**Kick-off memo: mobile disinfection robot**

A cleaning contractor that looks after clinics and schools wants a robot that drives mapped rounds indoors and fills empty rooms with a fine, cold mist of disinfectant. Today its staff carry sprayers, and coverage varies. The contractor runs and repairs its own fleet, so daily cleaning must need no tools.

We plan 500 machines a year. The works cost should stay near €3,500, with tooling recovered in three years.

What it must do:
- Carry 16 L of hypochlorous acid or dilute hydrogen peroxide.
- Emit up to 3 L/h, adjustable by hand, in droplets below 10 µm, to all sides, from at least 1.1 m above the floor.
- Run 3 hours at 1 L/h, and recharge within 8 hours.
- Drive at 0.8 m/s, turn on the spot, climb 5° ramps when full, and cross 8 mm door sills on the move.
- Stay within 700 mm long, 500 mm wide and 1,450 mm high, however its wheels stand, and weigh at most 55 kg dry.
- Sense obstacles over at least 240° around it.
- Keep all its wheels down under a 20 N push at the top, full or empty.
- Offer a display and a stop control between 0.8 and 1.2 m up. The stop must take a 100 N slap and cut both drive and mist.
- Lead any overflow to the floor, clear of the electronics, and empty through an 8 mm hose.

It must use the contractor's present docks. These have two sprung contacts, centred 103 and 124 mm above the floor, and supply 42 V at 2 A.

We have sheet-metal, machining, welding, coating and assembly shops. Regular suppliers cover castings, forgings, mouldings, rubber, extrusions, springs, printed parts and electronics.

---

## What a full round asks

1. **Loads.** I allow 50 kg dry, so 66 kg full. A 5° ramp asks 66 × 9.81 × sin 5° = 56 N, and 2% rolling resistance adds 13 N. That is 35 N a tyre, or 2.9 N m on a 165 mm wheel.

2. **Energy.** At 1 L/h I allow 110 W. A 37 V, 10.4 Ah pack holds 385 Wh, which gives 3.5 hours.

## Fine mist, with liquid above electronics

3. **Ultrasonic discs make the mist.** Air-blast nozzles need a compressor and tend to give coarser drops. A bought block of six 1.7 MHz discs is rated at 3 L/h for 180 W.

4. **The tank stands above the discs.** Spread over the whole 540 × 360 mm base, 16 L would stand 82 mm deep, before any room for wheels and battery, and would need a pump. On top, gravity feeds the pool. The tank is about 360 × 318 × 176 mm inside. Less the mist riser and corners, that leaves about 18 L.

5. **A float meters the feed.** The discs work 32 to 35 mm under the surface. A stainless lever with arms of 70 and 9 mm opens a sprung poppet when the pool falls. Poppet, seat and spring sit in one M24 cap, which unscrews by hand.

6. **Overflow has its own way out.** The overflow lip is 9 mm below the blower's curb. It drips into a funnel on a rigid 12 mm PVC pipe, which runs through the base and ends 8 mm below its floor. A hose would be cheaper to fit, but it can kink out of sight. A screw-down cock in the right cheek takes the 8 mm drain hose.

## Grip without unloading the casters

7. **Two driven wheels near the middle, four casters.** This turns on the spot. With rigid wheels, front casters on an 8 mm sill, trailing as the robot drives forward, would hold the drive wheels 8 × 240/400 = 4.8 mm off the floor. So each wheel slides ±10 mm.

8. **Direct-drive hub motors.** They give 6 N m rated and 15 N m peak against the 2.9 N m needed, and 560°/s gives 0.8 m/s. A gearbox would add wear for torque that we don't need.

9. **Springs set the grip.** Each 1.8 mm wire spring has 0.84 N/mm and is pressed from 102 to 63 mm: 33 N. Two of them and the wheel's own weight put about 99 N on a tyre. At full droop it is about 82 N; at a friction of 0.5 the ramp needs 69 N. Stiffer springs would take more load off the front casters, which by themselves would keep only an estimated 69 N when the empty robot reverses. Two 1.5 kg blocks of 50 mm square steel bar, screwed to the floor plate beside them, make that 97 N.

10. **Ball bushes guide the wheel.** The tyre runs 54 mm outboard of the posts. The springs' 65 N alone tilt the carrier with 65 × 54 = 3.5 N m, or at least 62 N at each end of the 57 mm bushes. Plain bushes at a friction of 0.15 would drag with 18 N, over a quarter of the springs' force.

11. **Axle and bearings.** If the wheels reach their stops, each may carry half the robot, 324 N. The C45 axle then sees 324 × 36 / 353 = 33 MPa at its clamp; C45 yields at about 305 MPa. A 6003 and a 6001 bearing, 38.5 mm apart, share the wheel load.

## A tall outlet that a fingertip can reach

12. **Standard PVC pipe.** A 75 mm column carries four 25 mm nozzles on the diagonals. PVC suits the liquids, and sawn pipe needs no mould. A 20 N push at the cap gives 20 × 507 / 8,154 = 1.2 MPa at the collar, where PVC bears about 50. Tipping is the real limit, so battery and motors stay low.

13. **The head stands on a separate arch.** Hung on the column, display and stop would load a plastic pipe. Its posts are 30 × 2 mm square steel tube. A 100 N slap, 67 mm ahead of the posts' feet, stresses even a single post by only 6,700 / 1,865 = 3.6 MPa, against the 235 MPa yield of S235.

## Where tooling money goes

14. **Folded base, moulded atomizer.** In three years we build 1,500 sets. A moulded base would need large tools for shapes that a laser and a brake make with none, so the hood's skin is 1.5 mm DC01. The atomizer needs bosses, ribs, pool and riser in a material that the liquids spare. Thermoforming can't make those bosses, so it is injection-moulded ABS with 3 mm walls and 1° draft on its outer form.

15. **One thick floor.** A 5 mm steel plate takes threads directly and holds the suspension posts in reamed holes.

16. **A slot for the scanner.** It is 50 mm high and has a wedge-shaped back, which leaves the scanner its 270°.

## Power and leads

17. The stop button opens a relay that feeds drives and atomizer, while the computers stay on. Motor leads leave through the hollow axles and rise in slack arches to the driver. Head leads run inside the centre post. Atomizer leads pass sealed grommets with drip loops. Every lead of the hood and what it carries unplugs behind the rear hatch.

## Making

- Hood, tray, brackets and head: laser and brake; hood, tray and head are welded before powder coating. The hatch is punched and embossed.
- Floor and shelf: laser-cut flat, then threads, reamed holes or standoff holes.
- Ballast: sawn square bar, drilled and tapped.
- Arch: sawn tube with a folded top, welded.
- Axles, drums and covers: turned; carriers: milled.
- Atomizer shells, collar, knob and nozzle cap: injection moulded. Slanted or late holes are drilled in jigs, which saves slides.
- Column, nozzles and standpipe: sawn PVC; sleeves, funnel, poppet and valve cap: turned PVC.
- Tyres: moulded rubber. Gaskets: cut sheet.
- Bought: motors, casters, battery, driver, computers, sensors, screen, discs, blower, converter, drain cock.

## Assembly and service

1. Build each hub wheel and clamp it to its carrier.
2. Fit casters to the floor, lower the wheels through it, then add posts, springs, ballast and guards.
3. Fit battery, driver, camera and scanner; draw the springs down with the shelf's nuts; fit the boards.
4. Complete the hood with tray and arch, lower it, and screw it from below.
5. Screw down the atomizer housing, insert the standpipe, then the basin and drain cock.
6. Fit the head.
7. Hook in the tank and do up two thumb screws. Plug in the leads and close the hatch.

For cleaning, the tank lifts off after its two thumb screws, and the valve unscrews by hand.

## Check against the brief

- **16 L:** met, about 18 L brimful.
- **3 L/h, below 10 µm:** the discs are rated for 3 L/h and I expect 2 to 5 µm; to be tested at the nozzles.
- **Hand adjustment, all sides, outlet height:** met; a knob, four nozzles, mouths at 1,273 mm.
- **3 hours at 1 L/h:** to be checked with the ramp brakes below, whose coils draw current while the robot drives. Without them a new pack gives 3.5 hours, so the pair may take at most 385 / 3 − 110 = 18 W; a pack that has lost a fifth of its capacity gives 2.8. A pack must therefore be replaced before it falls below 3 × 110 = 330 Wh, plus three hours of the brakes' draw. At 3 L/h it is only 1.6 hours.
- **Recharge:** met with the robot switched off; 10.4 Ah / 2 A = 5.2 hours, plus the final taper. Computers, screen and sensors draw about 0.6 A when left on, which makes it 7.4 hours before the taper; that is to be tested, and if it passes 8 hours the computers must sleep on the dock.
- **0.8 m/s, turning on the spot:** met.
- **5° ramp when full:** torque is met; grip is to be tested on wet floors, as the tyres need a friction of 35 / 82 = 0.43 at full droop; if a floor gives less, their tread must change. Holding on the ramp is missed: the model has no brakes, so a stopped robot creeps on a slope. Before release, each drive wheel must get a spring-applied brake with a hand release, so that the pair holds the full robot on such a ramp whenever it stops or loses power, and staff can still push a dead one out of the way. Their type, their release and their room on the carriers are still to be worked out; with the robot at its 55 kg limit, each must hold 71 × 9.81 × sin 5° / 2 × 0.0825 = 2.5 N m.
- **8 mm sill:** to be tested. Full or empty it needs a run-up, because the tyres slip before they can push the casters up from rest. With the ballast, even the empty robot's front casters carry about 140 N as it drives forward and ask 140 × 23.1 / 29.5 = 110 N, while its tyres grip with 2 × 99 × 0.5 = 99 N. After a stop against a sill, the navigation must therefore back the robot off first.
- **Size:** met; 600 × 434 × 1,285 mm with casters turned fully out.
- **Mass:** met without the brakes; 50 kg specified, as the pieces may add up to about 49.5 kg with the ballast. That leaves 5 kg for the two brakes, and the robot is to be weighed with them.
- **Sensing:** met, 270°.
- **20 N push:** to be tested from every side. I estimate that without ballast 22 N would lift the empty robot's front casters with the casters set for reversing, which is a thin margin. The 3 kg beside them add 3 × 9.81 × 378 / 400 = 28 N to their 69 N, which raises the 22 N to about 30 N; the ramp then needs 69 N on each tyre, still below the 82 N at full droop.
- **Display and stop:** met; screen centre at 950 mm, stop at about 1,000 mm, both circuits cut. The slap is met in the arch's posts and to be tested on the sheet of head and deck.
- **Overflow and emptying:** the separate pipe and a cock for the 8 mm hose are there; flow is to be tested. Emptying is missed by about 0.45 L, which stays in the tank until the valve is unscrewed, because the valve's seat stands 4.5 mm above the tank's floor. Before release, the seat must be sunk to the floor's lowest point.
- **Liquids:** plastics, stainless steel and seals are to be soak-tested.
- **Cleaning without tools:** met for tank, valve and drain. Changing the battery is a workshop job with the hood off.
- **Dock:** met; strips at 103 and 124 mm.
- **€3,500, and tooling recovered in three years:** not costed; parts, labour and tools must be priced before release. The folded base, sawn pipe and drilled mouldings serve it.

design.py (build123d, millimetres) builds the pieces and their assembly, and ends with product, the parts list, where each made piece names the folder of its shop programs. Its other words: bodies: what moves as one, the first standing still; joins: how the copies of a body hold; joints: a tree, each at 0 in the pose drawn; holds_by: the pair that keeps a setting, or hand, or load; stops: copies that meet at the end of a range; followers: pushed along until they touch; rolls: how it runs on the floor; springs: their two ends; cables: drawn only; order: each copy with the way it comes from, and how far; show: about six seconds of the product at work; along: threaded on before the wire is fixed; carries: the load of its use; yearly: how many are made in a year; spec: the ratings, loads, sizes and flows of such a product; drives: what moves each axis; tools: tool points with their payload. Part 1 of 4:

FILE: design.py
"""Mobile atomizing disinfection robot: drive base, ultrasonic atomizer with a four-nozzle column, and an arch with a screen head.

+x is the rear, -y the robot's left."""

import functools
from math import atan2, cos, degrees, radians, sin, sqrt, tan

from build123d import *


# ---- Hood: heights count from the underside of the base
BASE_L, BASE_W, BASE_H, CLEAR = 540, 360, 240, 100
SKIN, PLATE = 1.5, 2  # sheet gauges, bent at one thickness
END, SIDE = BASE_L / 2, BASE_W / 2
INNER_END, INNER_SIDE = END - SKIN, SIDE - SKIN
SLOT_LOW, SLOT_HIGH, SLOT_END, SLOT_R, WEDGE_X, WEDGE_LAP = 95, 145, -25, 2, -164, 6
NOSE_R, NOSE_SEAM = 20, -240
FRONT_WINDOW, FRONT_WINDOW_Z, PANE, PANE_LAP = (82, 28), 31, 2, 6
DOCK_WINDOWS = [(60, 43, 81.5), (28, 16, 47)]  # width, height, z
TAB_W, TAB_H, TAB_SCREWS = 120, 38, [(y, -24) for y in (-15, 15)]
STRIP, STRIP_R, STRIP_Z = (80, 14, 8), 2, (3, 24)
STRIP_SCREW_Y, STRIP_THREAD, STRIP_DRILL, STRIP_SLEEVE_D, TERMINAL_T = 19, 5, 6, 6, 0.8
PAD, PAD_Z, BLOCK, BLOCK_TOP = (88, 39), 13.5, (9.5, 100, 70), 36
CUP_AT, CUP_D, CUP_L, CUP_WALL = (-78, 68), 60, 24, 2
SOCKET_AT, BUTTON_AT = (78, 71), (114, 71)
STOP_D, SOCKET_D, BUTTON_D = 22, 12, 19  # standard panel threads
HATCH, HATCH_Z, HATCH_FRAME_T, HATCH_R, HATCH_GAP = (200, 90), 181, 3, 4, 0.4
DISH, DISH_R, DISH_DEPTH, DISH_AT = (62, 28), 6, 4, (0, 20)  # the floor of the hatch's finger dish
HATCH_SCREWS = [(-91, 36), (91, 36), (-91, -36), (0, -36), (91, -36)]
SPARE_SCREWS = [(-186, y) for y in (-165, 165)]
RAIL_L, RAIL_LEG, RAIL_T, RAIL_SCREW_X, RAIL_SCREW_Y, RAIL_HOLE = 320, 20, 4, (-140, 0, 140), 166, 5.5
CLEARANCE = {3: 3.4, 4: 4.5, 5: 5.5, 6: 6.6}
CLINCH_HOLE, CLINCH_BODY = {3: 4.2, 4: 5.4, 5: 6.4}, {3: (6.3, 1.5), 4: (7.9, 2), 5: (8.7, 2)}
STANDOFF_D, STANDOFF_L, GROMMET_HOLE, HEAD_LEAD_HOLE, CONDUIT_D = 4.2, 10, 20, 18, 13  # every hole for a lead lets its plug through

# ---- Chassis
FLOOR_T, FLOOR_GAP, TONGUE_W = 5, 0.8, 24
WHEEL_X, WHEEL_Y, WHEEL_D, WHEEL_W = -10, 130, 165, 45
AXLE_Z = WHEEL_D / 2
GUARD_L, GUARD_Y, GUARD_H, GUARD_FOOT = 184, (95, 177), 70, 22
GUARD_SCREWS = [(x, -y) for x in (-105, 105) for y in (110, 148)]
CASTER_X, CASTER_Y, CASTER_D, CASTER_W, CASTER_TRAIL, CASTER_PLATE, CASTER_HOLES = 200, 149, 75, 32, 30, (56, 56, 3), 42
CASTERS = {"front left": (-CASTER_X, -CASTER_Y, -50), "front right": (-CASTER_X, CASTER_Y, -20), "rear left": (CASTER_X, -CASTER_Y, 158), "rear right": (CASTER_X, CASTER_Y, 170)}  # x, y, way it trails
LIDAR_X, LIDAR_BODY, LIDAR_Z, LIDAR_HOLES = -215, 64, 65, 40
STAND_L, STAND_W, STAND_FOOT_Y = 56, 104, 63
CAMERA, CAMERA_X, CAMERA_HOLES, CAMERA_FOOT = (25, 90, 25), -237, 45, 15
BATTERY, BATTERY_X, BATTERY_PAD, STRAP_W, STRAP_FOOT_X = (80, 200, 70), -125, 3, 80, 53
DRIVER, DRIVER_X, DRIVER_HOLES = (97, 150, 31), 118, (70, 140)
SPEAKER_X, SPEAKER_HOLES, IMU_HOLES = 208, 42, 30
BALLAST, BALLAST_AT, BALLAST_SCREW_X = (77, 50, 50), (-208, 99), 26  # 1.5 kg beside each front caster, which keeps it down under a push at the top
SHELF_X, SHELF_W, SHELF_T, CABLE_SLOT, CABLE_SLOT_X = (-70, 237), 184, 3, (34, 110), 41
SHELF_STEP, SHELF_NOTCH, LEG_D, COUPLER, COUPLER_AT = (70, -62), (8, 110), 12, (36, 15, 18), (215, 84)
COMPUTER, COMPUTER_HOLES, COMPUTER_X = (72, 100), (62, 90), -20
POWER_BOARD, POWER_HOLES, POWER_AT, BOARD_T = (120, 120), (110, 110), (176, 15), 1.6  # just inside the hatch
POWER_PLUGS = {"battery": (-42, -46), "driver logic": (-53, -3), "navigation": (-53, 29), "drives": (48, -43), "atomizer": (48, -31), "strips": (50, -14), "socket": (50, 3), "power button": (50, 17),
               "stop button": (50, 31), "head": (50, 43), "reset button": (38, 31), "dock sensor": (38, 54), "atomizer signals": (25, 54)}

# ---- Suspension, about the wheel's centre line
POST_X, POST_Y, POST_D, POST_L, POST_PILOT = 45, 76, 12, 128, 10
BUSH_D, BUSH_L, BUSH_SHOULDER, SHOULDER_BORE = 21, 57, 2, 16.5  # LM12LUU
TRAVEL, BUFFER_T, BUFFER_D, SEAT_T = 10, 3, 21, 2
CARRIER_L, CARRIER_W, CARRIER_H, STEM_W = 120, 36, 50, 44
CARRIER_Z = CLEAR + FLOOR_T + BUFFER_T + TRAVEL - AXLE_Z  # from the axle to the underside of the bar
AXLE_D, AXLE_FLATS, CLAMP_GAP, CLAMP_T, CLAMP_HOLES = 17, 14, 0.3, 8, (31, 20)  # the four M5 at 3.5 N m hold 65 N m
SPRING_WIRE, SPRING_D, SPRING_COILS, SPRING_FREE = 1.8, 26, 9, 102  # 33 N each: 99 N on each tyre takes the full robot up 5 degrees, and with the ballast leaves 97 N or more on the empty one's front casters
SPRING_L = POST_L - BUFFER_T - TRAVEL - CARRIER_H - SEAT_T
SHELF_Z = FLOOR_T + POST_L

# ---- Hub motor, along its axle, outboard positive
DRUM_D, DRUM_Z, DRUM_FLOOR, MAGNET_D, MAGNET_W = 134, (-15, 19), 14.5, 118, 22
FLANGE_D, FLANGE_T, TYRE_STRETCH, TYRE_PINCH = 142, 3, 2, 0.3
STATOR_D, STATOR_W, AIR_GAP, COLLAR_Z = 105, 20, 0.6, -6
COVER_T, COVER_BOSS_Z, COVER_SCREW_R, COVER_SCREWS = 4, -31, 63, 6
INNER_BEARING, OUTER_BEARING, SEAL = (17, 35, 10), (12, 28, 8), (17, 30, 5)  # 6003, 6001, shaft seal
AXLE_END, AXLE_BORE, LEAD_SLOT, LEAD_SLOT_R, LEAD_SLOT_Z = -75, 10, (8, 13), 3.2, -13.5
FLATS_Z = POST_Y + CARRIER_W / 2 - WHEEL_Y
ENCODER_Z, ENCODER_SCREW_R, CODE_RING, CODE_RING_PILOT = -8, 17.5, (46, 58, 4.5), 1.5

# ---- Tray, arch and head
TRAY_X, TRAY_W, TRAY_H = (-166, 237), 354, 25
SPACER_D, SPACER_WALL = 12, 3
TRAY_SCREWS = [(x, y) for x in (-155, 185) for y in (-155, 0, 155)]
TUBE, TUBE_WALL, TUBE_R, LEAN = 30, 2, 3, 3
ARCH_X, ARCH_H, ARCH_R, TOP_RAIL_H, LOW_RAIL_H = 254.5, 552, 28, 40, 20
ARCH_Y = (TRAY_W - TUBE) / 2
GUSSET_X, GUSSET_H, GUSSET_TOE, GUSSET_SCREW_Z = 171, 90, 26, 12
GUSSET_TRAY_X, GUSSET_POST_Z = (179, 211), (12, 74)
NUT_BAR, RAIL_NUT, ARCH_BOLT_Y = (20, 80, 4), (22, 22, 6), 135
HEAD_W, HEAD_H, HEAD_FOOT_X, HEAD_TOP_X, HEAD_R, HEAD_LIP = 210, 108, (-88, 108), (-51, 38), 3, 26
HEAD_SCREWS = [(x, y) for x in (-70, 89) for y in (-80, 80)]
HEAD_RAIL_SCREWS, INTERFACE_AT = [(0, y) for y in (-85, -35, 35, 85)], (6, -58)
GLASS, DISPLAY = (174, 110, 1.2), (165, 100, 5)  # standard 7 inch panel
SCREEN_SCREWS, SCREEN_BOSS_H, SCREEN_CLAMP = [(-60, 0), (60, 0)], 9, (180, 16)
STOP_AT, SIDE_INSET = (-31, 82), 1  # the stop button stands beside the turret, 1 m above the floor
TURRET_X, TURRET_D, TURRET_H, TURRET_BORE, TURRET_PANE_D, TURRET_SCREW_R = -7, 65, 50, 53, 60, 29.5
MARKER_CAMERA_HOLES, AERIAL_AT, AERIAL_D = 20, (0, 78), 6

# ---- Atomizer: about the column's axis, heights from the seam
ATOM_X, ATOM_L, ATOM_W, TANK_H, HOUSING_H, FOOT_H = 33, 370, 328, 218, 142, 8
ATOM_R, BEVEL, WALL, DRAFT = 32, 12, 3, 1
FEET = [(x, y) for x in (-138, 0, 138) for y in (-141, 141)]
LID_X, LID_W, LID_Z, LID_R = (-158, 176), 280, 202, 15
RECESS_X, RECESS_Z, CHANNEL_W = 161, 157, 40
GAUGE, GAUGE_Z, PANEL, KNOB_Z, KNOB_D, KNOB_H = (16, 128), 101, (136, 92), -51, 40, 18
POT_D, POT_LUG = 8, [(10, 0)]
GRILLE, GRILLE_Z, GRILLE_H, GRILLE_OPENING, GRILLE_NOTCH = (168, 96), -67, 6, (156, 82), (70, 15)
GRILLE_ROWS, GRILLE_PITCH, GRILLE_SLOT, GRILLE_COLUMNS = 13, 5.5, 2.6, [(-51, 38), (0, 56), (51, 38)]
SNAP_W, SNAP_T, SNAP_BARB, SNAP_Z = 10, 1, 0.5, (-24, 24)
FLAP_X, FLAP_Y, FLAP_W, FLAP_PIVOT_Z, FLAP_GAP, FLAP_OPEN = 50, 90, 84, -5.2, 0.5, 100
FLAP_NOSE, FLAP_AXLE_D, FLAP_AXLE_L, TROUGH_DEPTH = 2.5, 4, 5, 6
FILLER_AT, FILLER_D, FILLER_H, FILLER_RING = (100, FLAP_Y), 70.3, 11, (65, 3)  # O-ring 65 x 3
VENT_AT, VENT_D, BREATHER_AT, BREATHER_D = (0, 50), 6, (0, 44), 2  # the tank breathes through the hollow collar
LOCK_Y, LOCK_Z, LOCK_LUG, LOCK_GAP, INSERT_D = 96, 9, (4.4, 16, 15), 0.15, 5  # two thumb screws hold the tank down at the rear
GROOVE_PITCH, GROOVE_ANGLE = 14, 20
COLLAR_W, COLLAR_R, COLLAR_FOOT, COLLAR_H = 114, 42, 6, 35
COLUMN_D, COLUMN_WALL, COLUMN_L, COLUMN_SEAT = 75, 2, 495, 4  # 75 PVC pipe
CAP_D, CAP_H, CAP_SOCKET, SLEEVE_D, SLEEVE_ROOT = 82, 59, 16, 30, 34
NOZZLE_D, NOZZLE_WALL, NOZZLE_L, NOZZLE_RISE, NOZZLE_Z, NOZZLE_SEAT, NOZZLE_MOUTH = 25, 1.5, 143, 14, 24, 46, 60  # 25 PVC pipe
NOZZLE_WAYS, SLEEVE_BEAD = (45, 135, 225, 315), (32, 3)

# ---- Inside the atomizer
TANK_FLOOR_Z, RISER_D, RISER_TOP, HOOD_D, HOOD_Z = 20, 66, 203, 130, 60
WELL, WELL_AT, WELL_DEPTH, STEP_X, STEP_Y, STEP_Z = (204, 160), (-10, 24), 92, -66, 48, -20  # the float holds the pool 32 to 35 over the discs
PILLARS, BOSS_D, PILOT, PILOT_L = [(-90, -35), (70, -35), (-40, 85), (70, 85)], 8, (2.9, 2.65), 12.5
PILLAR_TOP, DRAIN_D, DRAINS, MIDDLE_DRAIN = -WELL_DEPTH - WALL, 6, [(-120, 0), (120, 60)], (0, 45)
BASIN_SCREWS, BASIN_LIP, LIP_R, LIP_T = [(x, y) for x in (-140, 140) for y in (-112, 112)], (306, 248), 70, 2
LEDGE, LEDGE_L, LEDGE_Z, HOOK_Y, HOOK_W, HOOK_Z, HOOK_REACH = 12, 180, 0.6, 70, 30, 4.2, 4
TANK_PLAY, SIDE_RIB, SIDE_RIB_X = 0.4, (30, 3.6, 8), 100
SPLASH_WALL, BLOWER_CURB, OVERFLOW_AT, OVERFLOW_SPIGOT = (2.5, 100), 11, (142, -72), 20
PIPE_D, PIPE_WALL, PIPE_SOCKET, PIPE_PLAY = 12, 1, 12, 0.05  # 12 PVC-U pipe and its solvent sockets
FUNNEL_D, FUNNEL_MOUTH, FUNNEL_H, STANDPIPE_OUT, STANDPIPE_MITRE = 32, 26, 42, 8, 30
TAP_AT, ELBOW_D, ELBOW_REACH, DRAIN_PIPE_D, DRAIN_PIPE_L, DRAIN_BORE = (20, 86), 17, 7, 20, 62, 8
SADDLE_RIB, SADDLE_H, SADDLE_Y = (30, 2.2), 18.5, (11, 16)  # two ribs over the elbow's level leg, so far from the spigot
COCK_THREAD, COCK_PITCH, COCK_THREAD_L, COCK_SHANK, COCK_HEX, COCK_OPEN = 13.157, 1.337, 10, (14, 9.5), (17, 5), 720  # 1/4 pipe thread
CONVERTER, CONVERTER_AT, CONVERTER_HOLES, CONVERTER_WINDOW = (74, 60, 31), (4, -10), (84, 44), (102, 68)  # it stands on the steel tray, which takes its 14 W at about 25 K
WINDOW_FEET = [(-62, 0), (70, 20)]  # on each side of the converter's window the housing's floor stands on the tray
FLOOR_FEET = {(2, 30): [(-119, 74), (-119, -25), (99, 70)], (30, 2): [(-55, -63), (25, -63), (-50, 111), (45, 111)]}  # round the pool's rim
GASKET_T, GASKET_W, GASKET_GAP = 4, 8, 2.7
DISC_BLOCK, DISC_SCREWS = (150, 76, 34), [(-50, -44), (10, 44)]
LEVEL_AT, LEVEL_HOLE, BLOCK_LEAD_AT, ATOM_LEAD_AT = (52, 66), 8.3, (60, -90), (30, -112)
BLOCK_LEAD_HOLE, ATOM_LEADS = 14, [(2.5, 5.5), (-3.5, 3)]  # supply and signals: x, diameter
DRIP_LIP = 8
BLOWER_AT, BLOWER_MOUTH, BLOWER_SCREW_X = (122, 0), (26, 34), 21
VALVE_AT, VALVE_D, VALVE_STEM, VALVE_SEAL_T, VALVE_TIP_Z, VALVE_CLIP_Z, VALVE_GUIDE = (-93, 74), 14, 4, 1.5, 1, 4, 3
SEAT_D, SEAT_H, SEAT_LAND, SEAT_BITE, SEAT_WELL, SEAL_BARB_D = 11, 1.5, 0.3, 0.2, 2.2, 5.2
VALVE_PORT_D, VALVE_PORT_R, VALVE_PORTS, SPRING_ROOM_D = 2, 4.1, 3, 12
VALVE_THREAD, VALVE_PITCH, VALVE_BOSS_D, VALVE_BOSS_Z, VALVE_RELIEF = 24, 1.5, 30, 12, (22, 3)  # the whole valve unscrews from under the tank
VALVE_GRIP, SEAL_SQUEEZE, STRAINER, STRAINER_SPIGOT = (34, 4), 0.3, (21, 18), (18, 4)
VALVE_WIRE, VALVE_SPRING_D, VALVE_COILS, VALVE_FREE = 0.4, 6, 8, 25  # 2 N on the seat
VALVE_SPRING_L = TANK_FLOOR_Z - VALVE_GUIDE - VALVE_CLIP_Z - 0.6
TAIL, FLOAT_ARM, PIVOT_Z, LEVER_W, PADDLE, FLOAT = 9, 70, -7, 20, (60, 44), (56, 32, 38)  # paddle and dry float give 37 N mm; spring and a full tank ask 23
FLOAT_RISE, FLOAT_DROP, FLOAT_STOP_X, FLOAT_STOP_D = 5, 15, 14, 4.4
BRACKET_W, BRACKET_SCREWS = 24, [(-19, -5), (-19, 5)]
MIST_BOARD, MIST_HOLES, MIST_AT, MIST_BOSS_H = (90, 60), (82, 52), (-68, -104), 10
MIST_PLUGS = {"supply": (38, -11), "discs": (38, 10), "blower": (3, -24), "command": (-16, -24), "knob": (-39, 0), "level": (-39, -14)}

# ---- Where the sub-assemblies stand
DECK_Z = CLEAR + BASE_H
SEAM_Z = DECK_Z + TRAY_H + FOOT_H + HOUSING_H
BASE, DECK = Pos(0, 0, CLEAR), Pos(0, 0, DECK_Z)
SIDES = [Pos(WHEEL_X, 0, 0), Pos(WHEEL_X, 0, 0) * Rot(0, 0, 180)]
HUBS = [side * Pos(0, -WHEEL_Y, AXLE_Z) * Rot(90, 0, 0) for side in SIDES]
CARRIERS = [side * Pos(0, -POST_Y, AXLE_Z) for side in SIDES]
POSTS = [side * Pos(x, -POST_Y, 0) for side in SIDES for x in (-POST_X, POST_X)]
SWIVELS = [Pos(x, y, 0) * Rot(0, 0, way) for x, y, way in CASTERS.values()]
REAR = Location(Plane((END, 0, CLEAR), (0, 1, 0), (1, 0, 0)))
ARCH = Pos(ARCH_X, 0, DECK_Z) * Rot(0, -LEAN, 0)
HEAD = ARCH * Pos(0, 0, ARCH_H)
SCREEN_SLOPE = degrees(atan2(HEAD_H - PLATE, HEAD_FOOT_X[1] - HEAD_TOP_X[1]))
SCREEN = Pos((HEAD_FOOT_X[1] + HEAD_TOP_X[1]) / 2, 0, (HEAD_H + PLATE) / 2) * Rot(0, SCREEN_SLOPE, 0) * Rot(0, 0, 90) * Pos(0, 2, 0)
ATOM = Pos(ATOM_X, 0, SEAM_Z)
LID = ATOM * Pos(0, 0, LID_Z + WALL)
CAP = LID * Pos(0, 0, COLUMN_SEAT + COLUMN_L - CAP_SOCKET)
NOZZLES = [Pos(0, 0, NOZZLE_Z) * Rot(0, 0, way) * Rot(0, 90 - NOZZLE_RISE, 0) for way in NOZZLE_WAYS]
PIVOT = ATOM * Pos(VALVE_AT[0] + TAIL, VALVE_AT[1], PIVOT_Z)
FLIP, CUT = Rot(180, 0, 0), Mode.SUBTRACT
ON_BASE = (Align.CENTER, Align.CENTER, Align.MIN)


def on_wall(way, z):
    """A place on the atomizer's drafted front (-1) or rear (1) wall, z outward."""
    lean = radians(DRAFT) * (1 if z > 0 else -1)
    return Location(Plane((way * (ATOM_L / 2 - z * tan(lean)), 0, z), (0, way, 0), (way * cos(lean), 0, sin(lean))))


KNOB, GAUGE_PLACE, GRILLE_PLACE = on_wall(-1, KNOB_Z), on_wall(-1, GAUGE_Z), on_wall(1, GRILLE_Z)
LOCK, LOCK_HOLES = on_wall(1, LOCK_Z), [(-LOCK_Y, 0), (LOCK_Y, 0)]


def corners(size, x=0, y=0):
    a, b = size if isinstance(size, tuple) else (size, size)
    return [(x + i * a / 2, y + j * b / 2) for i in (-1, 1) for j in (-1, 1)]


def circle_of(radius, count, start=0):
    return [(radius * cos(radians(start + 360 * k / count)), radius * sin(radians(start + 360 * k / count))) for k in range(count)]


def plan(place):
    return place.position.X, place.position.Y


CASTER_BOLTS = [p for x, y, _ in CASTERS.values() for p in corners(CASTER_HOLES, x, y)]
GUARD_BOLTS = [plan(side * Pos(*p)) for side in SIDES for p in GUARD_SCREWS]
RAIL_SCREWS = [(x, y) for y in (-RAIL_SCREW_Y, RAIL_SCREW_Y) for x in RAIL_SCREW_X]
STAND_SCREWS = corners((LIDAR_HOLES, 2 * STAND_FOOT_Y), LIDAR_X)
CAMERA_FOOT_SCREWS = [(CAMERA_X + CAMERA_FOOT, y * CAMERA_HOLES / 2) for y in (-1, 1)]
STRAP_SCREWS = corners((2 * STRAP_FOOT_X, STRAP_W - 30), BATTERY_X)
DRIVER_SCREWS = corners(DRIVER_HOLES, DRIVER_X)
SMALL_SCREWS = [*corners(SPEAKER_HOLES, SPEAKER_X), *[(WHEEL_X + x * IMU_HOLES / 2, 0) for x in (-1, 1)]]
SHELF_STANDOFFS = [*corners(COMPUTER_HOLES, COMPUTER_X), *corners(POWER_HOLES, *POWER_AT)]
HEAD_STANDOFFS = corners(COMPUTER_HOLES[::-1], *INTERFACE_AT)
LOW_RAIL_X = ARCH_X - LOW_RAIL_H * tan(radians(LEAN))
ARCH_BOLTS = [(LOW_RAIL_X, y) for y in (-ARCH_BOLT_Y, ARCH_BOLT_Y)]
TRAY_FEET = [(ATOM_X + u, v) for u, v in FEET]
OVERFLOW = (ATOM_X + OVERFLOW_AT[0], OVERFLOW_AT[1])
CONVERTER_SCREWS = corners(CONVERTER_HOLES, ATOM_X + CONVERTER_AT[0], CONVERTER_AT[1])
SHELF_LEGS = [(POWER_AT[0] + 40, POWER_AT[1] + y) for y in (-52, 52)]
BALLAST_SCREWS = corners((2 * BALLAST_SCREW_X, 2 * BALLAST_AT[1]), BALLAST_AT[0])
DECK_LEAD = (ATOM_X + ATOM_LEAD_AT[0], ATOM_LEAD_AT[1])
GUSSET_SCREWS = [*[(x, GUSSET_SCREW_Z) for x in GUSSET_TRAY_X], *[(ARCH_X - z * sin(radians(LEAN)), z * cos(radians(LEAN))) for z in GUSSET_POST_Z]]
BLOWER_SCREWS = [(BLOWER_AT[0] + x, BLOWER_AT[1]) for x in (-BLOWER_SCREW_X, BLOWER_SCREW_X)]
PIVOT_SCREWS = [(VALVE_AT[0] + TAIL + x, VALVE_AT[1] + y) for x, y in BRACKET_SCREWS]
STRIP_SCREWS = [(y, z) for z in STRIP_Z for y in (-STRIP_SCREW_Y, STRIP_SCREW_Y)]
SENSOR_SCREWS = [(y, PAD_Z) for y in (-8, 8)]


# ---- Features that many pieces use; each works in the builder that calls it
def block(x, y, z, mode=Mode.ADD):
    with Locations((min(x), min(y), min(z))):
        Box(abs(x[1] - x[0]), abs(y[1] - y[0]), abs(z[1] - z[0]), align=Align.MIN, mode=mode)


def both(size):
    return -size / 2, size / 2


def pins(d, places, start, end, plane=Plane.XY, mode=Mode.ADD):
    with Locations(*[plane.location * Pos(u, v, min(start, end)) for u, v in places]):
        Cylinder(d / 2, abs(end - start), align=ON_BASE, mode=mode)


def holes(d, places, start, end, plane=Plane.XY):
    pins(d, places, start, end, plane, CUT)


def cones(d_low, d_high, places, low, high, plane=Plane.XY, mode=Mode.ADD):
    with Locations(*[plane.location * Pos(u, v, low) for u, v in places]):
        Cone(d_low / 2, d_high / 2, high - low, align=ON_BASE, mode=mode)


def pad(size, r, start, end, at=(0, 0), plane=Plane.XY, taper=0, mode=Mode.ADD):
    """A rounded rectangle, drawn at start and narrowing toward end."""
    with BuildSketch(plane.offset(start)) as outline:
        with Locations(at):
            RectangleRounded(*size, r) if r else Rectangle(*size)
    extrude(outline.sketch, amount=end - start, taper=taper, mode=mode)


def outline(points, plane=Plane.XY):
    """A polygon; a third number rounds that corner."""
    with BuildSketch(plane) as shape:
        turn = sum(a[0] * b[1] - b[0] * a[1] for a, b in zip(points, [*points[1:], points[0]]))
        Polygon(*[p[:2] for p in (points if turn > 0 else points[::-1])], align=None)
        for p in points:
            if len(p) > 2:
                fillet(shape.vertices().sort_by_distance((*p[:2], 0))[0], p[2])
    return shape.sketch


def turned(points, mode=Mode.ADD):
    revolve(outline(points, Plane.XZ), Axis.Z, mode=mode)


def folded(points, t, r, plane):
    """The section of a sheet whose outer face runs through the points, with the metal on its left and inside radius r."""
    ways = [(Vector(*b) - Vector(*a)).normalized() for a, b in zip(points, points[1:])]
    near, far = [], []
    for p, a, b in zip(points, [ways[0], *ways], [*ways, ways[-1]]):
        q = Vector(*p) + Vector(-a.Y - b.Y, a.X + b.X) * t / (1 + a.dot(b))
        turn = a.cross(b).Z
        radii = [(), ()] if abs(turn) < 1e-9 else [(r + t,), (r,)] if turn > 0 else [(r,), (r + t,)]
        near.append((*p, *radii[0]))
        far.append((q.X, q.Y, *radii[1]))
    return outline(near + far[::-1], plane)


CENTRE = [(0, 0)]


def tapped(d, pitch, places, face, way, thread, drilled):
    """Blind threads from the face at that z, along way (1 or -1)."""
    holes(d, places, face, face + way * thread)
    holes(d - pitch, places, face, face + way * drilled)


def ring(bore, outside, height, edge=0):
    with BuildPart() as part:
        Cylinder(outside / 2, height, align=ON_BASE)
        holes(bore, CENTRE, 0, height)
        if edge:
            chamfer(part.edges().filter_by(GeomType.CIRCLE), edge)
    return part.part


def pane(size, r=3, at=(0, 0)):
    with BuildPart() as part:
        pad(size, r, 0, PANE, at)
    return part.part


# ---- Hood: laser-cut and folded steel, welded into one shell
def wedge(back=0):
    """The plan of the lidar slot's back wall, from left to right."""
    depth = SLOT_END - WEDGE_X
    return [(SLOT_END + back, -INNER_SIDE), (WEDGE_X + back, depth - INNER_SIDE), (WEDGE_X + back, INNER_SIDE - depth), (SLOT_END + back, INNER_SIDE)]


def make_shell():
    with BuildPart() as part:
        extrude(folded([(SIDE, 0), (SIDE, BASE_H), (-SIDE, BASE_H), (-SIDE, 0)], SKIN, SKIN, Plane.YZ), amount=END, both=True)
        slot = [(-END - 1, -1), (NOSE_SEAM, -1), (NOSE_SEAM, SLOT_LOW), (SLOT_END, SLOT_LOW, SLOT_R), (SLOT_END, SLOT_HIGH, SLOT_R), (-END, SLOT_HIGH, 2 * SKIN), (-END, SLOT_HIGH + 9), (-END - 1, SLOT_HIGH + 9)]
        extrude(outline(slot, Plane.XZ), amount=BASE_W, both=True, mode=CUT)
        holes(CLINCH_HOLE[5], TRAY_SCREWS + SPARE_SCREWS, BASE_H - SKIN, BASE_H)
        holes(8, ARCH_BOLTS, BASE_H - SKIN, BASE_H)
        holes(GROMMET_HOLE, [DECK_LEAD, OVERFLOW], BASE_H - SKIN, BASE_H)
        holes(HEAD_LEAD_HOLE, [(ARCH_X, 0)], BASE_H - SKIN, BASE_H)
    return part.part


def make_brow():
    top = BASE_H - SKIN
    with BuildPart() as part:
        extrude(folded([(-END, top), (-END, SLOT_HIGH), (SLOT_END + WEDGE_LAP, SLOT_HIGH)], SKIN, SKIN, Plane.XZ), amount=INNER_SIDE, both=True)
        fillet(part.edges().filter_by(Axis.X).group_by(Axis.Z)[-1], SKIN)
        extrude(outline(wedge(WEDGE_LAP), Plane.XY.offset(SLOT_HIGH)), amount=SKIN, mode=CUT)
    return part.part


def make_nose():
    with BuildPart() as part:
        extrude(folded([(NOSE_SEAM, SIDE), (-END, SIDE), (-END, -SIDE), (NOSE_SEAM, -SIDE)], SKIN, NOSE_R - SKIN, Plane.XY), amount=SLOT_LOW)
        pad(FRONT_WINDOW, 2, -END, -INNER_END, (0, FRONT_WINDOW_Z), Plane.YZ, mode=CUT)
    return part.part


def make_slot_floor():
    with BuildPart() as part:
        extrude(outline([*wedge(WEDGE_LAP), (-INNER_END, INNER_SIDE, NOSE_R - SKIN), (-INNER_END, -INNER_SIDE, NOSE_R - SKIN)]), amount=SKIN)
        pad((LIDAR_BODY + 3, LIDAR_BODY + 3), 9, 0, SKIN, (LIDAR_X, 0), mode=CUT)
    return part.part


def make_slot_wall():
    with BuildPart() as part:
        extrude(folded([(SLOT_END + 16, INNER_SIDE), *wedge()[::-1], (SLOT_END + 16, -INNER_SIDE)], SKIN, SKIN, Plane.XY), amount=SLOT_HIGH - SLOT_LOW)
    return part.part


def make_rear_panel():
    top, tab = BASE_H - SKIN, TAB_W / 2
    with BuildPart() as part:
        extrude(outline([(-INNER_SIDE, 0), (-tab, 0, 1), (-tab, -TAB_H, 2), (tab, -TAB_H, 2), (tab, 0, 1), (INNER_SIDE, 0), (INNER_SIDE, top, SKIN), (-INNER_SIDE, top, SKIN)]), amount=-SKIN)
        for w, h, z in [*DOCK_WINDOWS, (*PAD, PAD_Z)]:
            pad((w, h), 2, 0, -SKIN, (0, z), mode=CUT)
        pad(HATCH, HATCH_R, 0, -SKIN, (0, HATCH_Z), mode=CUT)
        holes(CUP_D - 2 * CUP_WALL, [CUP_AT], 0, -SKIN)
        holes(SOCKET_D + 0.3, [SOCKET_AT], 0, -SKIN)
        holes(BUTTON_D + 0.3, [BUTTON_AT], 0, -SKIN)
        holes(CLEARANCE[4], TAB_SCREWS, 0, -SKIN)
    return part.part


def make_hatch():
    mouth = tuple(s + 2 * DISH_DEPTH for s in DISH)
    with BuildPart() as part:
        pad(tuple(s - 2 * HATCH_GAP for s in HATCH), HATCH_R - HATCH_GAP, 0, -SKIN)
        for face, mode in ((-SKIN, Mode.ADD), (0, CUT)):  # embossed, so its walls slope evenly all round
            pad(mouth, DISH_R + DISH_DEPTH, face, face - DISH_DEPTH, DISH_AT, taper=45, mode=mode)
        holes(CLEARANCE[3], HATCH_SCREWS, 0, -SKIN)
    return part.part


def make_hatch_frame():
    with BuildPart() as part:
        pad((HATCH[0] + 20, HATCH[1] + 16), 4, 0, -HATCH_FRAME_T)
        pad((HATCH[0] - 8, HATCH[1] - 8), 6, 0, -HATCH_FRAME_T, mode=CUT)
        pins(16, HATCH_SCREWS, 0, -HATCH_FRAME_T)
        holes(3, HATCH_SCREWS, 0, -HATCH_FRAME_T)
    return part.part


def make_stop_cup():
    return ring(CUP_D - 2 * CUP_WALL, CUP_D, CUP_L)


def make_cup_floor():
    return ring(BUTTON_D + 0.3, CUP_D, SKIN)


def make_hood_rail():
    with BuildPart() as part:
        extrude(outline([(0, 0), (RAIL_LEG, 0), (RAIL_LEG, RAIL_T), (RAIL_T, RAIL_T), (RAIL_T, RAIL_LEG), (0, RAIL_LEG)], Plane.YZ), amount=RAIL_L / 2, both=True)
        holes(4, [(x, INNER_SIDE - RAIL_SCREW_Y) for x in RAIL_SCREW_X], 0, RAIL_T)
    return part.part


def make_front_window():
    return pane((FRONT_WINDOW[0] + 2 * PANE_LAP, FRONT_WINDOW[1] + 2 * PANE_LAP))


def make_dock_window():
    w, h, z = DOCK_WINDOWS[0]
    low, high = BLOCK_TOP + 0.5, z + h / 2 + PANE_LAP
    return pane((w + 2 * PANE_LAP, high - low), at=(0, (low + high) / 2))


def make_contact_block():
    t, w, h = BLOCK
    with BuildPart() as part:
        block(both(w), (BLOCK_TOP - h, BLOCK_TOP), (-SKIN - t, -SKIN))
        pad((PAD[0] - 0.6, PAD[1] - 0.6), 2, -SKIN, 0, (0, PAD_Z))
        holes(STRIP_SLEEVE_D + 0.1, STRIP_SCREWS, -SKIN - t, 0)
        holes(4, TAB_SCREWS, -SKIN - t, 0)
        holes(3, SENSOR_SCREWS, -SKIN - t, 0)
    return part.part


def make_charging_strip():
    length, width, crown = STRIP
    with BuildPart() as part:
        with BuildSketch(Plane.XZ):
            with BuildLine():
                Polyline((-length / 2, crown / 2), (-length / 2, 0), (length / 2, 0), (length / 2, crown / 2))
                ThreePointArc((length / 2, crown / 2), (0, crown), (-length / 2, crown / 2))
            make_face()
            fillet(vertices().group_by(Axis.Y)[-1], 3)
        extrude(amount=width / 2, both=True)
        fillet([e for face in part.faces().filter_by(Axis.Y) for e in face.edges() if e.center().Z > 0.01], STRIP_R)
        tapped(3, 0.5, [(y, 0) for y in both(2 * STRIP_SCREW_Y)], 0, 1, STRIP_THREAD, STRIP_DRILL)
    return part.part


# ---- Chassis
def make_floor_plate():
    x, y = INNER_END - FLOOR_GAP, INNER_SIDE - FLOOR_GAP
    notch_x, notch_y = INNER_END - BLOCK[0] - 12, BLOCK[1] / 2 + 4
    tip, tongue = INNER_END - BLOCK[0] - 0.6, TONGUE_W / 2  # backs the contact block against the dock's push
    notch = [(x, -notch_y, 3), (notch_x, -notch_y, 3), (notch_x, -tongue, 3), (tip, -tongue, 2)]
    well, stem = WHEEL_D / 2 + 4, STEM_W / 2 + 4
    inner, outer = WHEEL_Y + FLATS_Z + 2, WHEEL_Y + WHEEL_W / 2 + 6
    opening = [(-well, -outer, 4), (well, -outer, 4), (well, -inner, 4), (stem, -inner, 4), (stem, -32, 4), (-stem, -32, 4), (-stem, -inner, 4), (-well, -inner, 4)]
    with BuildPart() as part:
        extrude(outline([(-x, -y, NOSE_R), (x, -y, 3), *notch, *[(u, -v, r) for u, v, r in notch[::-1]], (x, y, 3), (-x, y, NOSE_R)]), amount=FLOOR_T)
        for side in SIDES:
            extrude(outline(opening, Plane(side)), amount=FLOOR_T, mode=CUT)
        holes(POST_PILOT, [plan(post) for post in POSTS], 0, FLOOR_T)
        holes(CLEARANCE[5], SHELF_LEGS + BALLAST_SCREWS, 0, FLOOR_T)
        holes(PIPE_D + 6, [OVERFLOW], 0, FLOOR_T)
        holes(RAIL_HOLE, RAIL_SCREWS, 0, FLOOR_T)
        holes(6.5, [(SPEAKER_X + u, v) for u, v in CENTRE + circle_of(13, 6)], 0, FLOOR_T)
        holes(5, CASTER_BOLTS, 0, FLOOR_T)
        holes(4, GUARD_BOLTS + STAND_SCREWS + CAMERA_FOOT_SCREWS + STRAP_SCREWS + DRIVER_SCREWS, 0, FLOOR_T)
        holes(3, SMALL_SCREWS, 0, FLOOR_T)
    return part.part


def make_wheel_guard():
    x, (inner, outer), bend = GUARD_L / 2, GUARD_Y, 2 * PLATE
    with BuildPart() as part:
        extrude(folded([(-x, -inner), (-x, -outer), (x, -outer), (x, -inner)], PLATE, PLATE, Plane.XY.offset(-GUARD_H)), amount=GUARD_H - bend)
        foot = extrude(folded([(x + GUARD_FOOT, 0), (x - PLATE, 0), (x - PLATE, -2 * bend)], PLATE, PLATE, Plane.XZ.offset(inner)), amount=outer - inner - 4 * bend)
        mirror(foot, Plane.YZ)
        holes(CLEARANCE[4], GUARD_SCREWS, -PLATE, 0)
    return part.part


def hat(width, height, foot):
    """A bridge on two outward feet: the underside of its top is at height."""
    a, b = width / 2, width / 2 + foot
    return [(-b, 0), (-a, 0), (-a, height), (a, height), (a, 0), (b, 0)]


def make_lidar_stand():
    height = LIDAR_Z - FLOOR_T - PLATE
    with BuildPart() as part:
        extrude(folded(hat(STAND_W - 2 * PLATE, height, 21), PLATE, PLATE, Plane.YZ), amount=STAND_L / 2, both=True)
        holes(CLEARANCE[4], corners((LIDAR_HOLES, 2 * STAND_FOOT_Y)), 0, PLATE)
        holes(CLEARANCE[3], corners(LIDAR_HOLES), height, height + PLATE)
        holes(16, CENTRE, height, height + PLATE)
    return part.part


def make_camera_bracket():
    z = FRONT_WINDOW_Z - FLOOR_T
    with BuildPart() as part:
        extrude(folded([(0, z + 10), (0, 0), (CAMERA_FOOT + 8, 0)], PLATE, PLATE, Plane.XZ), amount=CAMERA_HOLES / 2 + 8, both=True)
        holes(CLEARANCE[4], [(CAMERA_FOOT, y) for y in both(CAMERA_HOLES)], 0, PLATE)
        holes(CLEARANCE[3], [(y, z) for y in both(CAMERA_HOLES)], 0, PLATE, Plane.YZ)
    return part.part


def make_battery_strap():
    height, y = BATTERY[2] + BATTERY_PAD - 1, BATTERY[1] / 2 + 0.5
    with BuildPart() as part:
        extrude(folded(hat(BATTERY[0] + 1, height, 19), PLATE, PLATE, Plane.XZ), amount=STRAP_W / 2, both=True)
        extrude(folded([(-y, height - 25), (-y, height), (y, height), (y, height - 25)], PLATE, PLATE, Plane.YZ), amount=20, both=True)
        holes(CLEARANCE[4], [(u - BATTERY_X, v) for u, v in STRAP_SCREWS], 0, PLATE)
    return part.part


def make_battery_pad():
    with BuildPart() as part:
        pad((BATTERY[0] - 12, STRAP_W - 4), 3, 0, BATTERY_PAD)
    return part.part


def make_shelf():
    (front, rear), y, (step_x, step_y), (notch, wide) = SHELF_X, SHELF_W / 2, SHELF_STEP, SHELF_NOTCH
    edge = [(front, -y, 8), (step_x, -y, 8), (step_x, step_y, 8), (rear, step_y, 4), (rear, y, 4), (front, y, 8)]
    with BuildPart() as part:
        extrude(outline(edge + [(front, wide / 2, 3), (front + notch, wide / 2, 3), (front + notch, -wide / 2, 3), (front, -wide / 2, 3)]), amount=SHELF_T)
        holes(CLEARANCE[6], [plan(post) for post in POSTS], 0, SHELF_T)
        holes(CLEARANCE[5], SHELF_LEGS, 0, SHELF_T)
        holes(STANDOFF_D, SHELF_STANDOFFS, 0, SHELF_T)
        pad((POWER_HOLES[0] - 30, POWER_HOLES[1] - 30), 10, 0, SHELF_T, POWER_AT, mode=CUT)
        pad(CABLE_SLOT, 8, 0, SHELF_T, (CABLE_SLOT_X, 0), mode=CUT)
    return part.part


LEG_THREAD, LEG_DRILL = 11, 14


def make_shelf_leg():
    with BuildPart() as part:
        pins(LEG_D, CENTRE, 0, POST_L)
        tapped(5, 0.8, CENTRE, 0, 1, LEG_THREAD, LEG_DRILL)
        tapped(5, 0.8, CENTRE, POST_L, -1, LEG_THREAD, LEG_DRILL)
    return part.part


def make_ballast():
    with BuildPart() as part:
        Box(*BALLAST, align=ON_BASE)
        tapped(5, 0.8, [(x, 0) for x in both(2 * BALLAST_SCREW_X)], 0, 1, LEG_THREAD, LEG_DRILL)
    return part.part


def make_ethernet_coupler():
    with BuildPart() as part:
        Box(*COUPLER, align=ON_BASE)
        for x in both(COUPLER[0]):
            block((x, 0.3 * x), both(11.9), (5, 13), CUT)
    return part.part


def make_slot_trim():
    w, l = CABLE_SLOT
    with BuildPart() as part:
        pad((w - 0.1, l - 0.1), 7.95, -1, SHELF_T)
        pad((w + 5, l + 5), 10.5, SHELF_T, SHELF_T + 1.2)
        pad((w - 2.4, l - 2.4), 6.8, -1, SHELF_T + 1.2, mode=CUT)
    return part.part


def board(size, pitch):
    with BuildPart() as part:
        pad(size, 3, 0, BOARD_T)
        holes(3.2, corners(pitch), 0, BOARD_T)
    return part.part


def make_power_board():
    return board(POWER_BOARD, POWER_HOLES)


def make_mist_board():
    return board(MIST_BOARD, MIST_HOLES)


# ---- Suspension
PILOT_R, PILOT_END = POST_PILOT / 2 - 0.04, 1 - FLOOR_T
POST_PROFILE = [(0, PILOT_END), (PILOT_R - 0.5, PILOT_END), (PILOT_R, PILOT_END + 0.5), (PILOT_R, 0), (POST_D / 2 - 0.3, 0), (POST_D / 2, 0.8), (POST_D / 2, POST_L - 0.5), (POST_D / 2 - 0.5, POST_L), (0, POST_L)]
POST_THREAD, POST_DRILL, POST_FLATS, POST_FLATS_L = 16, 19, 10, 8
STUD_L, STUD_IN = 55, 14  # long enough for the nuts to catch over the free springs
STOP_SLEEVE_L = SPRING_L + SEAT_T + CARRIER_H - BUSH_SHOULDER - BUSH_L - BUFFER_T - TRAVEL
SEAT_OUTSIDE = [(BUFFER_D / 2 - 1, -STOP_SLEEVE_L), (BUFFER_D / 2, 1 - STOP_SLEEVE_L), (BUFFER_D / 2, -SEAT_T), (SPRING_D / 2 + 1, -SEAT_T), (SPRING_D / 2 + 1, 0)]
SEAT_BORE = POST_D + 0.3
CLAMP_THREAD, CLAMP_DRILL = 13, 16


def make_guide_post():
    with BuildPart() as part:
        turned(POST_PROFILE)
        for y in (-1, 1):
            block(both(POST_D), (y * POST_FLATS / 2, y * POST_D), (POST_L - POST_FLATS_L, POST_L), CUT)
        tapped(6, 1, CENTRE, PILOT_END, 1, POST_THREAD, POST_DRILL)
        tapped(6, 1, CENTRE, POST_L, -1, POST_THREAD, POST_DRILL)
    return part.part


def make_guide_bush():
    return ring(POST_D + 0.04, BUSH_D - 0.02, BUSH_L, 0.4)  # without the balls, which take up the play


def make_spring_seat():
    with BuildPart() as part:
        turned([(SEAT_BORE / 2, -STOP_SLEEVE_L), *SEAT_OUTSIDE, (SEAT_BORE / 2, 0)])
    return part.part


def make_post_stud():
    with BuildPart() as part:
        pins(6, CENTRE, -STUD_L, 0)
        chamfer(part.edges().filter_by(GeomType.CIRCLE), 0.6)
    return part.part


def make_carrier():
    low, top = CLAMP_GAP - AXLE_FLATS / 2, CARRIER_Z + CARRIER_H
    bar, stem, slot = CARRIER_L / 2, STEM_W / 2, AXLE_D / 2 + 0.1
    with BuildPart() as part:
        half = [(slot, AXLE_FLATS / 2), (slot, low), (stem, low), (stem, CARRIER_Z), (bar, CARRIER_Z), (bar, top)]
        extrude(outline(half + [(-x, z) for x, z in half[::-1]], Plane.XZ), amount=CARRIER_W / 2, both=True)
        holes(SHOULDER_BORE, [(x, 0) for x in both(2 * POST_X)], CARRIER_Z, top)
        holes(BUSH_D, [(x, 0) for x in both(2 * POST_X)], CARRIER_Z + BUSH_SHOULDER, top)
        tapped(5, 0.8, corners(CLAMP_HOLES), low, 1, CLAMP_THREAD, CLAMP_DRILL)
    return part.part


def make_axle_clamp():
    with BuildPart() as part:
        pad((STEM_W + 4, CARRIER_W), 3, 0, CLAMP_T)
        holes(CLEARANCE[5], corners(CLAMP_HOLES), 0, CLAMP_T)
    return part.part


def make_buffer():
    return ring(POST_D + 0.4, BUFFER_D, BUFFER_T)


def make_wheel_spring():
    return ring(SPRING_D - 2 * SPRING_WIRE, SPRING_D, SPRING_L)


# ---- Hub motor
JOURNAL_R, SEAT_R, AXLE_TIP = OUTER_BEARING[0] / 2, AXLE_D / 2 + 0.03, DRUM_FLOOR + OUTER_BEARING[2] - 0.5
AXLE_PROFILE = [(AXLE_D / 2 - 1, AXLE_END), (AXLE_D / 2, AXLE_END + 1), (AXLE_D / 2, DRUM_Z[0]), (10.5, DRUM_Z[0]), (10.5, COLLAR_Z), (SEAT_R, COLLAR_Z), (SEAT_R, STATOR_W / 2),
                (8, STATOR_W / 2 + 1.5), (8, DRUM_FLOOR - 0.3), (JOURNAL_R, DRUM_FLOOR - 0.3), (JOURNAL_R, AXLE_TIP - 0.5), (JOURNAL_R - 0.5, AXLE_TIP)]
AXLE_BORE_END = LEAD_SLOT_Z + LEAD_SLOT[1] / 2 - 2
HUB_END = DRUM_FLOOR + OUTER_BEARING[2] + 3.5
DRUM_SEAT_R, COVER_SEAT_R = OUTER_BEARING[1] / 2 - 0.01, INNER_BEARING[1] / 2 - 0.01  # N7
RIM_END = DRUM_Z[1] - FLANGE_T
DRUM_OUTSIDE = [(DRUM_D / 2 - 1, DRUM_Z[0]), (DRUM_D / 2, DRUM_Z[0] + 2), (DRUM_D / 2, RIM_END), (FLANGE_D / 2 - 0.5, RIM_END), (FLANGE_D / 2, RIM_END + 0.5), (FLANGE_D / 2, DRUM_Z[1] - 0.5), (FLANGE_D / 2 - 0.5, DRUM_Z[1]),
                (26, DRUM_Z[1]), (19, HUB_END), (0, HUB_END)]  # the rim is knurled
DRUM_INSIDE = [(MAGNET_D / 2 + 0.5, DRUM_Z[0]), (MAGNET_D / 2, DRUM_Z[0] + 0.5), (MAGNET_D / 2, MAGNET_W / 2), (55, MAGNET_W / 2), (55, DRUM_FLOOR), (DRUM_SEAT_R + 0.5, DRUM_FLOOR), (DRUM_SEAT_R, DRUM_FLOOR + 0.5),
               (DRUM_SEAT_R, DRUM_FLOOR + OUTER_BEARING[2]), (11, DRUM_FLOOR + OUTER_BEARING[2]), (11, HUB_END - 2.5), (0, HUB_END - 2.5)]
COVER_FACE, SPIGOT_R, SPIGOT_Z = DRUM_Z[0] - COVER_T, MAGNET_D / 2 - 0.025, DRUM_Z[0] + 3

COVER_OUTSIDE = [(22, COVER_BOSS_Z), (23, COVER_BOSS_Z + 1), (23, COVER_FACE - 3), (26, COVER_FACE), (FLANGE_D / 2 - 0.5, COVER_FACE), (FLANGE_D / 2, COVER_FACE + 0.5), (FLANGE_D / 2, DRUM_Z[0]),
                 (SPIGOT_R, DRUM_Z[0]), (SPIGOT_R, SPIGOT_Z - 0.5), (SPIGOT_R - 0.5, SPIGOT_Z)]
CODE_RING_R, CODE_RING_Z = CODE_RING[1] / 2 + 0.03, DRUM_Z[0] - CODE_RING_PILOT
COVER_INSIDE = [(55, SPIGOT_Z), (55, DRUM_Z[0]), (CODE_RING_R + 0.3, DRUM_Z[0]), (CODE_RING_R, DRUM_Z[0] - 0.3), (CODE_RING_R, CODE_RING_Z), (COVER_SEAT_R + 0.5, CODE_RING_Z), (COVER_SEAT_R, CODE_RING_Z - 0.5),
                (COVER_SEAT_R, DRUM_Z[0] - INNER_BEARING[2]), (SEAL[1] / 2, DRUM_Z[0] - INNER_BEARING[2]), (SEAL[1] / 2, COVER_BOSS_Z)]
COVER_THREAD, COVER_DRILL = 8, 11
COVER_HOLES, ENCODER_HOLES = circle_of(COVER_SCREW_R, COVER_SCREWS), circle_of(ENCODER_SCREW_R, 4, 45)


def make_axle():
    with BuildPart() as part:
        turned([(0, AXLE_END), *AXLE_PROFILE, (0, AXLE_TIP)])
        for y in (-1, 1):
            block(both(AXLE_D), (y * AXLE_FLATS / 2, y * AXLE_D), (AXLE_END, FLATS_Z), CUT)
        holes(AXLE_BORE, CENTRE, AXLE_END, AXLE_BORE_END)
        pad(LEAD_SLOT, LEAD_SLOT_R, -AXLE_D, AXLE_D, (0, LEAD_SLOT_Z), Plane.YZ, mode=CUT)  # phases leave on one side, the sensors' lead on the other
    return part.part


def make_lead_sleeve():
    return ring(AXLE_BORE - 1, AXLE_BORE - 0.05, 50)


def make_lead_clip():
    face = POST_Y - CARRIER_W / 2 - WHEEL_Y
    with BuildPart() as part:
        block(both(19), (10, 29), (face, face - 1.5))
        block((-4.4, 5.4), (14, 18), (face, face - 22.8))
        block((-3.1, 4.1), (14, 18), (face - 9, face - 21.5), CUT)
    return part.part


def make_hub_drum():
    with BuildPart() as part:
        turned(DRUM_OUTSIDE + DRUM_INSIDE[::-1])
        tapped(3, 0.5, COVER_HOLES, DRUM_Z[0], 1, COVER_THREAD, COVER_DRILL)
    return part.part


def make_hub_cover():
    with BuildPart() as part:
        turned(COVER_OUTSIDE + COVER_INSIDE)
        holes(CLEARANCE[3], COVER_HOLES, COVER_FACE, DRUM_Z[0])
    return part.part


def make_tyre():
    """Drawn as moulded: it is stretched over the rim, and pinched between the flanges of drum and cover."""
    bore, flange, tread, half = (DRUM_D - TYRE_STRETCH) / 2, FLANGE_D / 2 + 0.2, WHEEL_D / 2, WHEEL_W / 2
    inboard, outboard = DRUM_Z[0] - TYRE_PINCH, RIM_END + TYRE_PINCH
    with BuildPart() as part:
        turned([(bore, inboard), (flange, inboard), (flange + 0.4, -half), (tread, -half, 10), (tread, half, 10), (flange + 0.4, half), (flange, outboard), (bore, outboard)])
    return part.part


def make_stator():
    r, half, yoke = STATOR_D / 2, STATOR_W / 2, 35
    with BuildPart() as part:
        turned([(AXLE_D / 2, COLLAR_Z + 0.6), (AXLE_D / 2 + 0.6, COLLAR_Z), (13, COLLAR_Z), (13, -3), (yoke, -3), (yoke, -half), (r, -half), (r, half), (yoke, half), (yoke, 1), (13, 1), (13, half), (AXLE_D / 2, half)])
        with PolarLocations(r, 27):
            Box(4, 2.4, STATOR_W, mode=CUT)
        with PolarLocations(44, 27, 180 / 27):
            Box(11, 7, STATOR_W + 7)
        with PolarLocations(r - 1.2, 3, 0, 120):  # Hall sensors in every third slot, 120 electrical degrees apart
            Box(1.6, 2.4, 4)
        pins(6, ENCODER_HOLES, ENCODER_Z, -3)
        holes(3, ENCODER_HOLES, ENCODER_Z, 1)
    return part.part


def make_magnet_ring():
    bore, yoke = STATOR_D + 2 * AIR_GAP, MAGNET_D - 7
    with BuildPart() as part:
        Cylinder((MAGNET_D - 0.1) / 2, MAGNET_W)
        chamfer(part.edges().filter_by(GeomType.CIRCLE), 0.5)
        holes(bore, CENTRE, *both(MAGNET_W))
        with PolarLocations(bore / 2, 30):
            Box(yoke - bore, 1, MAGNET_W, mode=CUT)
    return part.part


def make_encoder_board():
    with BuildPart() as part:
        pins(66, CENTRE, 0, -BOARD_T)
        holes(28, CENTRE, 0, -BOARD_T)
        holes(3.2, ENCODER_HOLES, 0, -BOARD_T)
        block((0, 34), both(9), (0, -BOARD_T), CUT)
        block(both(4), (24, 28), (-BOARD_T, -BOARD_T - 1.2))  # read head
        block((-21, -15), both(10), (-BOARD_T, -BOARD_T - 4.2))  # socket
    return part.part


def make_encoder_ring():
    return ring(*CODE_RING)


def make_shaft_seal():
    bore, outside, width = SEAL
    with BuildPart() as part:
        turned([(bore / 2, 0), (outside / 2, 0), (outside / 2, width), (outside / 2 - 1.5, width), (outside / 2 - 1.5, 1.5), (bore / 2 + 1.5, 1.5), (bore / 2 + 1.5, width - 1), (bore / 2, width - 1)])
    return part.part


def bearing_rings(size, split):
    bore, outside, width = size
    return ring(bore, split, width, 0.3), ring(split + 0.1, outside, width, 0.3)


# ---- Casters
CASTER_AXLE = Pos(CASTER_TRAIL, 0, CASTER_D / 2) * Rot(-90, 0, 0)
FORK_GAP, FORK_T, FORK_TOP, CASTER_PIN = 37, 3, 86, 8


def make_caster_plate():
    w, l, t = CASTER_PLATE
    with BuildPart() as part:
        pad((w, l), 6, 0, -t)
        turned([(0, -t), (17, -t), (17, -9), (23, -9), (23, FORK_TOP - CLEAR + 0.2, 3), (6, FORK_TOP - CLEAR + 0.2), (6, FORK_TOP - CLEAR - 6), (0, FORK_TOP - CLEAR - 6)])
        holes(CLEARANCE[5], corners(CASTER_HOLES), 0, -t)
    return part.part


def make_caster_fork():
    x, z = CASTER_TRAIL, CASTER_D / 2
    with BuildPart() as part:
        extrude(outline([(-16, FORK_TOP - 4), (-14, z + 26, 14), (x - 5, z - 10, 8), (x + 13, z - 8, 8), (x - 2, FORK_TOP - 4)], Plane.XZ), amount=FORK_GAP / 2 + FORK_T, both=True)
        block((-50, 50), both(FORK_GAP), (0, FORK_TOP - 8), CUT)
        turned([(0, FORK_TOP - 9), (24.5, FORK_TOP - 9), (24.5, FORK_TOP, 4), (0, FORK_TOP)])
        holes(12.2, CENTRE, FORK_TOP - 6.2, FORK_TOP)
        holes(CASTER_PIN, [(x, z)], -30, 30, Plane.XZ)
    return part.part


def make_caster_pin():
    half = FORK_GAP / 2 + FORK_T
    with BuildPart() as part:
        pins(CASTER_PIN, CENTRE, -half, half + 9)
        for start, end in ((-half - 4, -half), (half, half + 6)):
            with BuildSketch(Plane.XY.offset(start)):
                RegularPolygon(6.5, 6, major_radius=False)
            extrude(amount=end - start)
    return part.part


def make_caster_wheel():
    r, half, bore, hub = CASTER_D / 2, CASTER_W / 2, CASTER_PIN / 2 + 0.05, FORK_GAP / 2 - 0.2
    side = [(bore, hub), (9, hub), (9, half - 3), (25, half - 3), (26, half), (r, half, 10)]
    with BuildPart() as part:
        turned(side + [(p[0], -p[1], *p[2:]) for p in side[::-1]])
    return part.part


# ---- Bought units of the base
def make_lidar():
    top = SLOT_LOW - LIDAR_Z + 2
    with BuildPart() as part:
        pad((LIDAR_BODY, LIDAR_BODY), 8, 0, top)
        turned([(0, top), (25, top), (25, top + 8), (22, top + 34, 3), (0, top + 34)])
        holes(3, corners(LIDAR_HOLES), 0, 8)
    return part.part


def make_depth_camera():
    depth, length, height = CAMERA
    with BuildPart() as part:
        pad((length, height), 10, 0, -depth, plane=Plane.YZ)
        holes(9, [(y, 0) for y in (-25, 0, 25)], -depth, 1 - depth, Plane.YZ)
        holes(3, [(y, 0) for y in both(CAMERA_HOLES)], 0, -6, Plane.YZ)
    return part.part


def make_battery():
    with BuildPart() as part:
        Box(*BATTERY, align=ON_BASE)
        fillet(part.edges().filter_by(Axis.Y), 6)
    return part.part


def make_motor_driver():
    x, y, z = DRIVER
    with BuildPart() as part:
        pad((x, y), 3, 0, PLATE)
        pad((x - 12, y - 22), 2, PLATE, z - 6)
        with Locations((0, 0, z - 6)), GridLocations(0, 10, 1, 12):
            Box(x - 16, 2, 6, align=ON_BASE)
        block(both(x), both(100), (6, 18))
        holes(CLEARANCE[4], corners(DRIVER_HOLES), 0, PLATE)
    return part.part


def make_computer():
    with BuildPart() as part:
        add(board(COMPUTER, COMPUTER_HOLES))
        block(both(40), both(40), (BOARD_T, 5))
        with Locations((0, 0, 5)), GridLocations(0, 6, 1, 7):
            Box(40, 1.5, 10, align=ON_BASE)
        with Locations((COMPUTER[0] / 2 - 7, 0, BOARD_T)), GridLocations(0, 18, 1, 4):
            Box(14, 15, 13, align=ON_BASE)
        block((4 - COMPUTER[0] / 2, 9 - COMPUTER[0] / 2), both(52), (BOARD_T, 10))
    return part.part


def make_speaker():
    with BuildPart() as part:
        pad((SPEAKER_HOLES + 10, SPEAKER_HOLES + 10), 5, 0, PLATE)
        turned([(0, PLATE), (23, PLATE), (14, 12), (16, 12), (16, 22), (0, 22)])
        cones(42, 16, CENTRE, 0, 8, mode=CUT)
        holes(CLEARANCE[3], corners(SPEAKER_HOLES), 0, PLATE)
    return part.part


def make_inertial_sensor():
    with BuildPart() as part:
        pad((IMU_HOLES + 8, 24), 3, 0, PLATE)
        pad((22, 24), 2, PLATE, 12)
        holes(CLEARANCE[3], [(x, 0) for x in both(IMU_HOLES)], 0, PLATE)
    return part.part
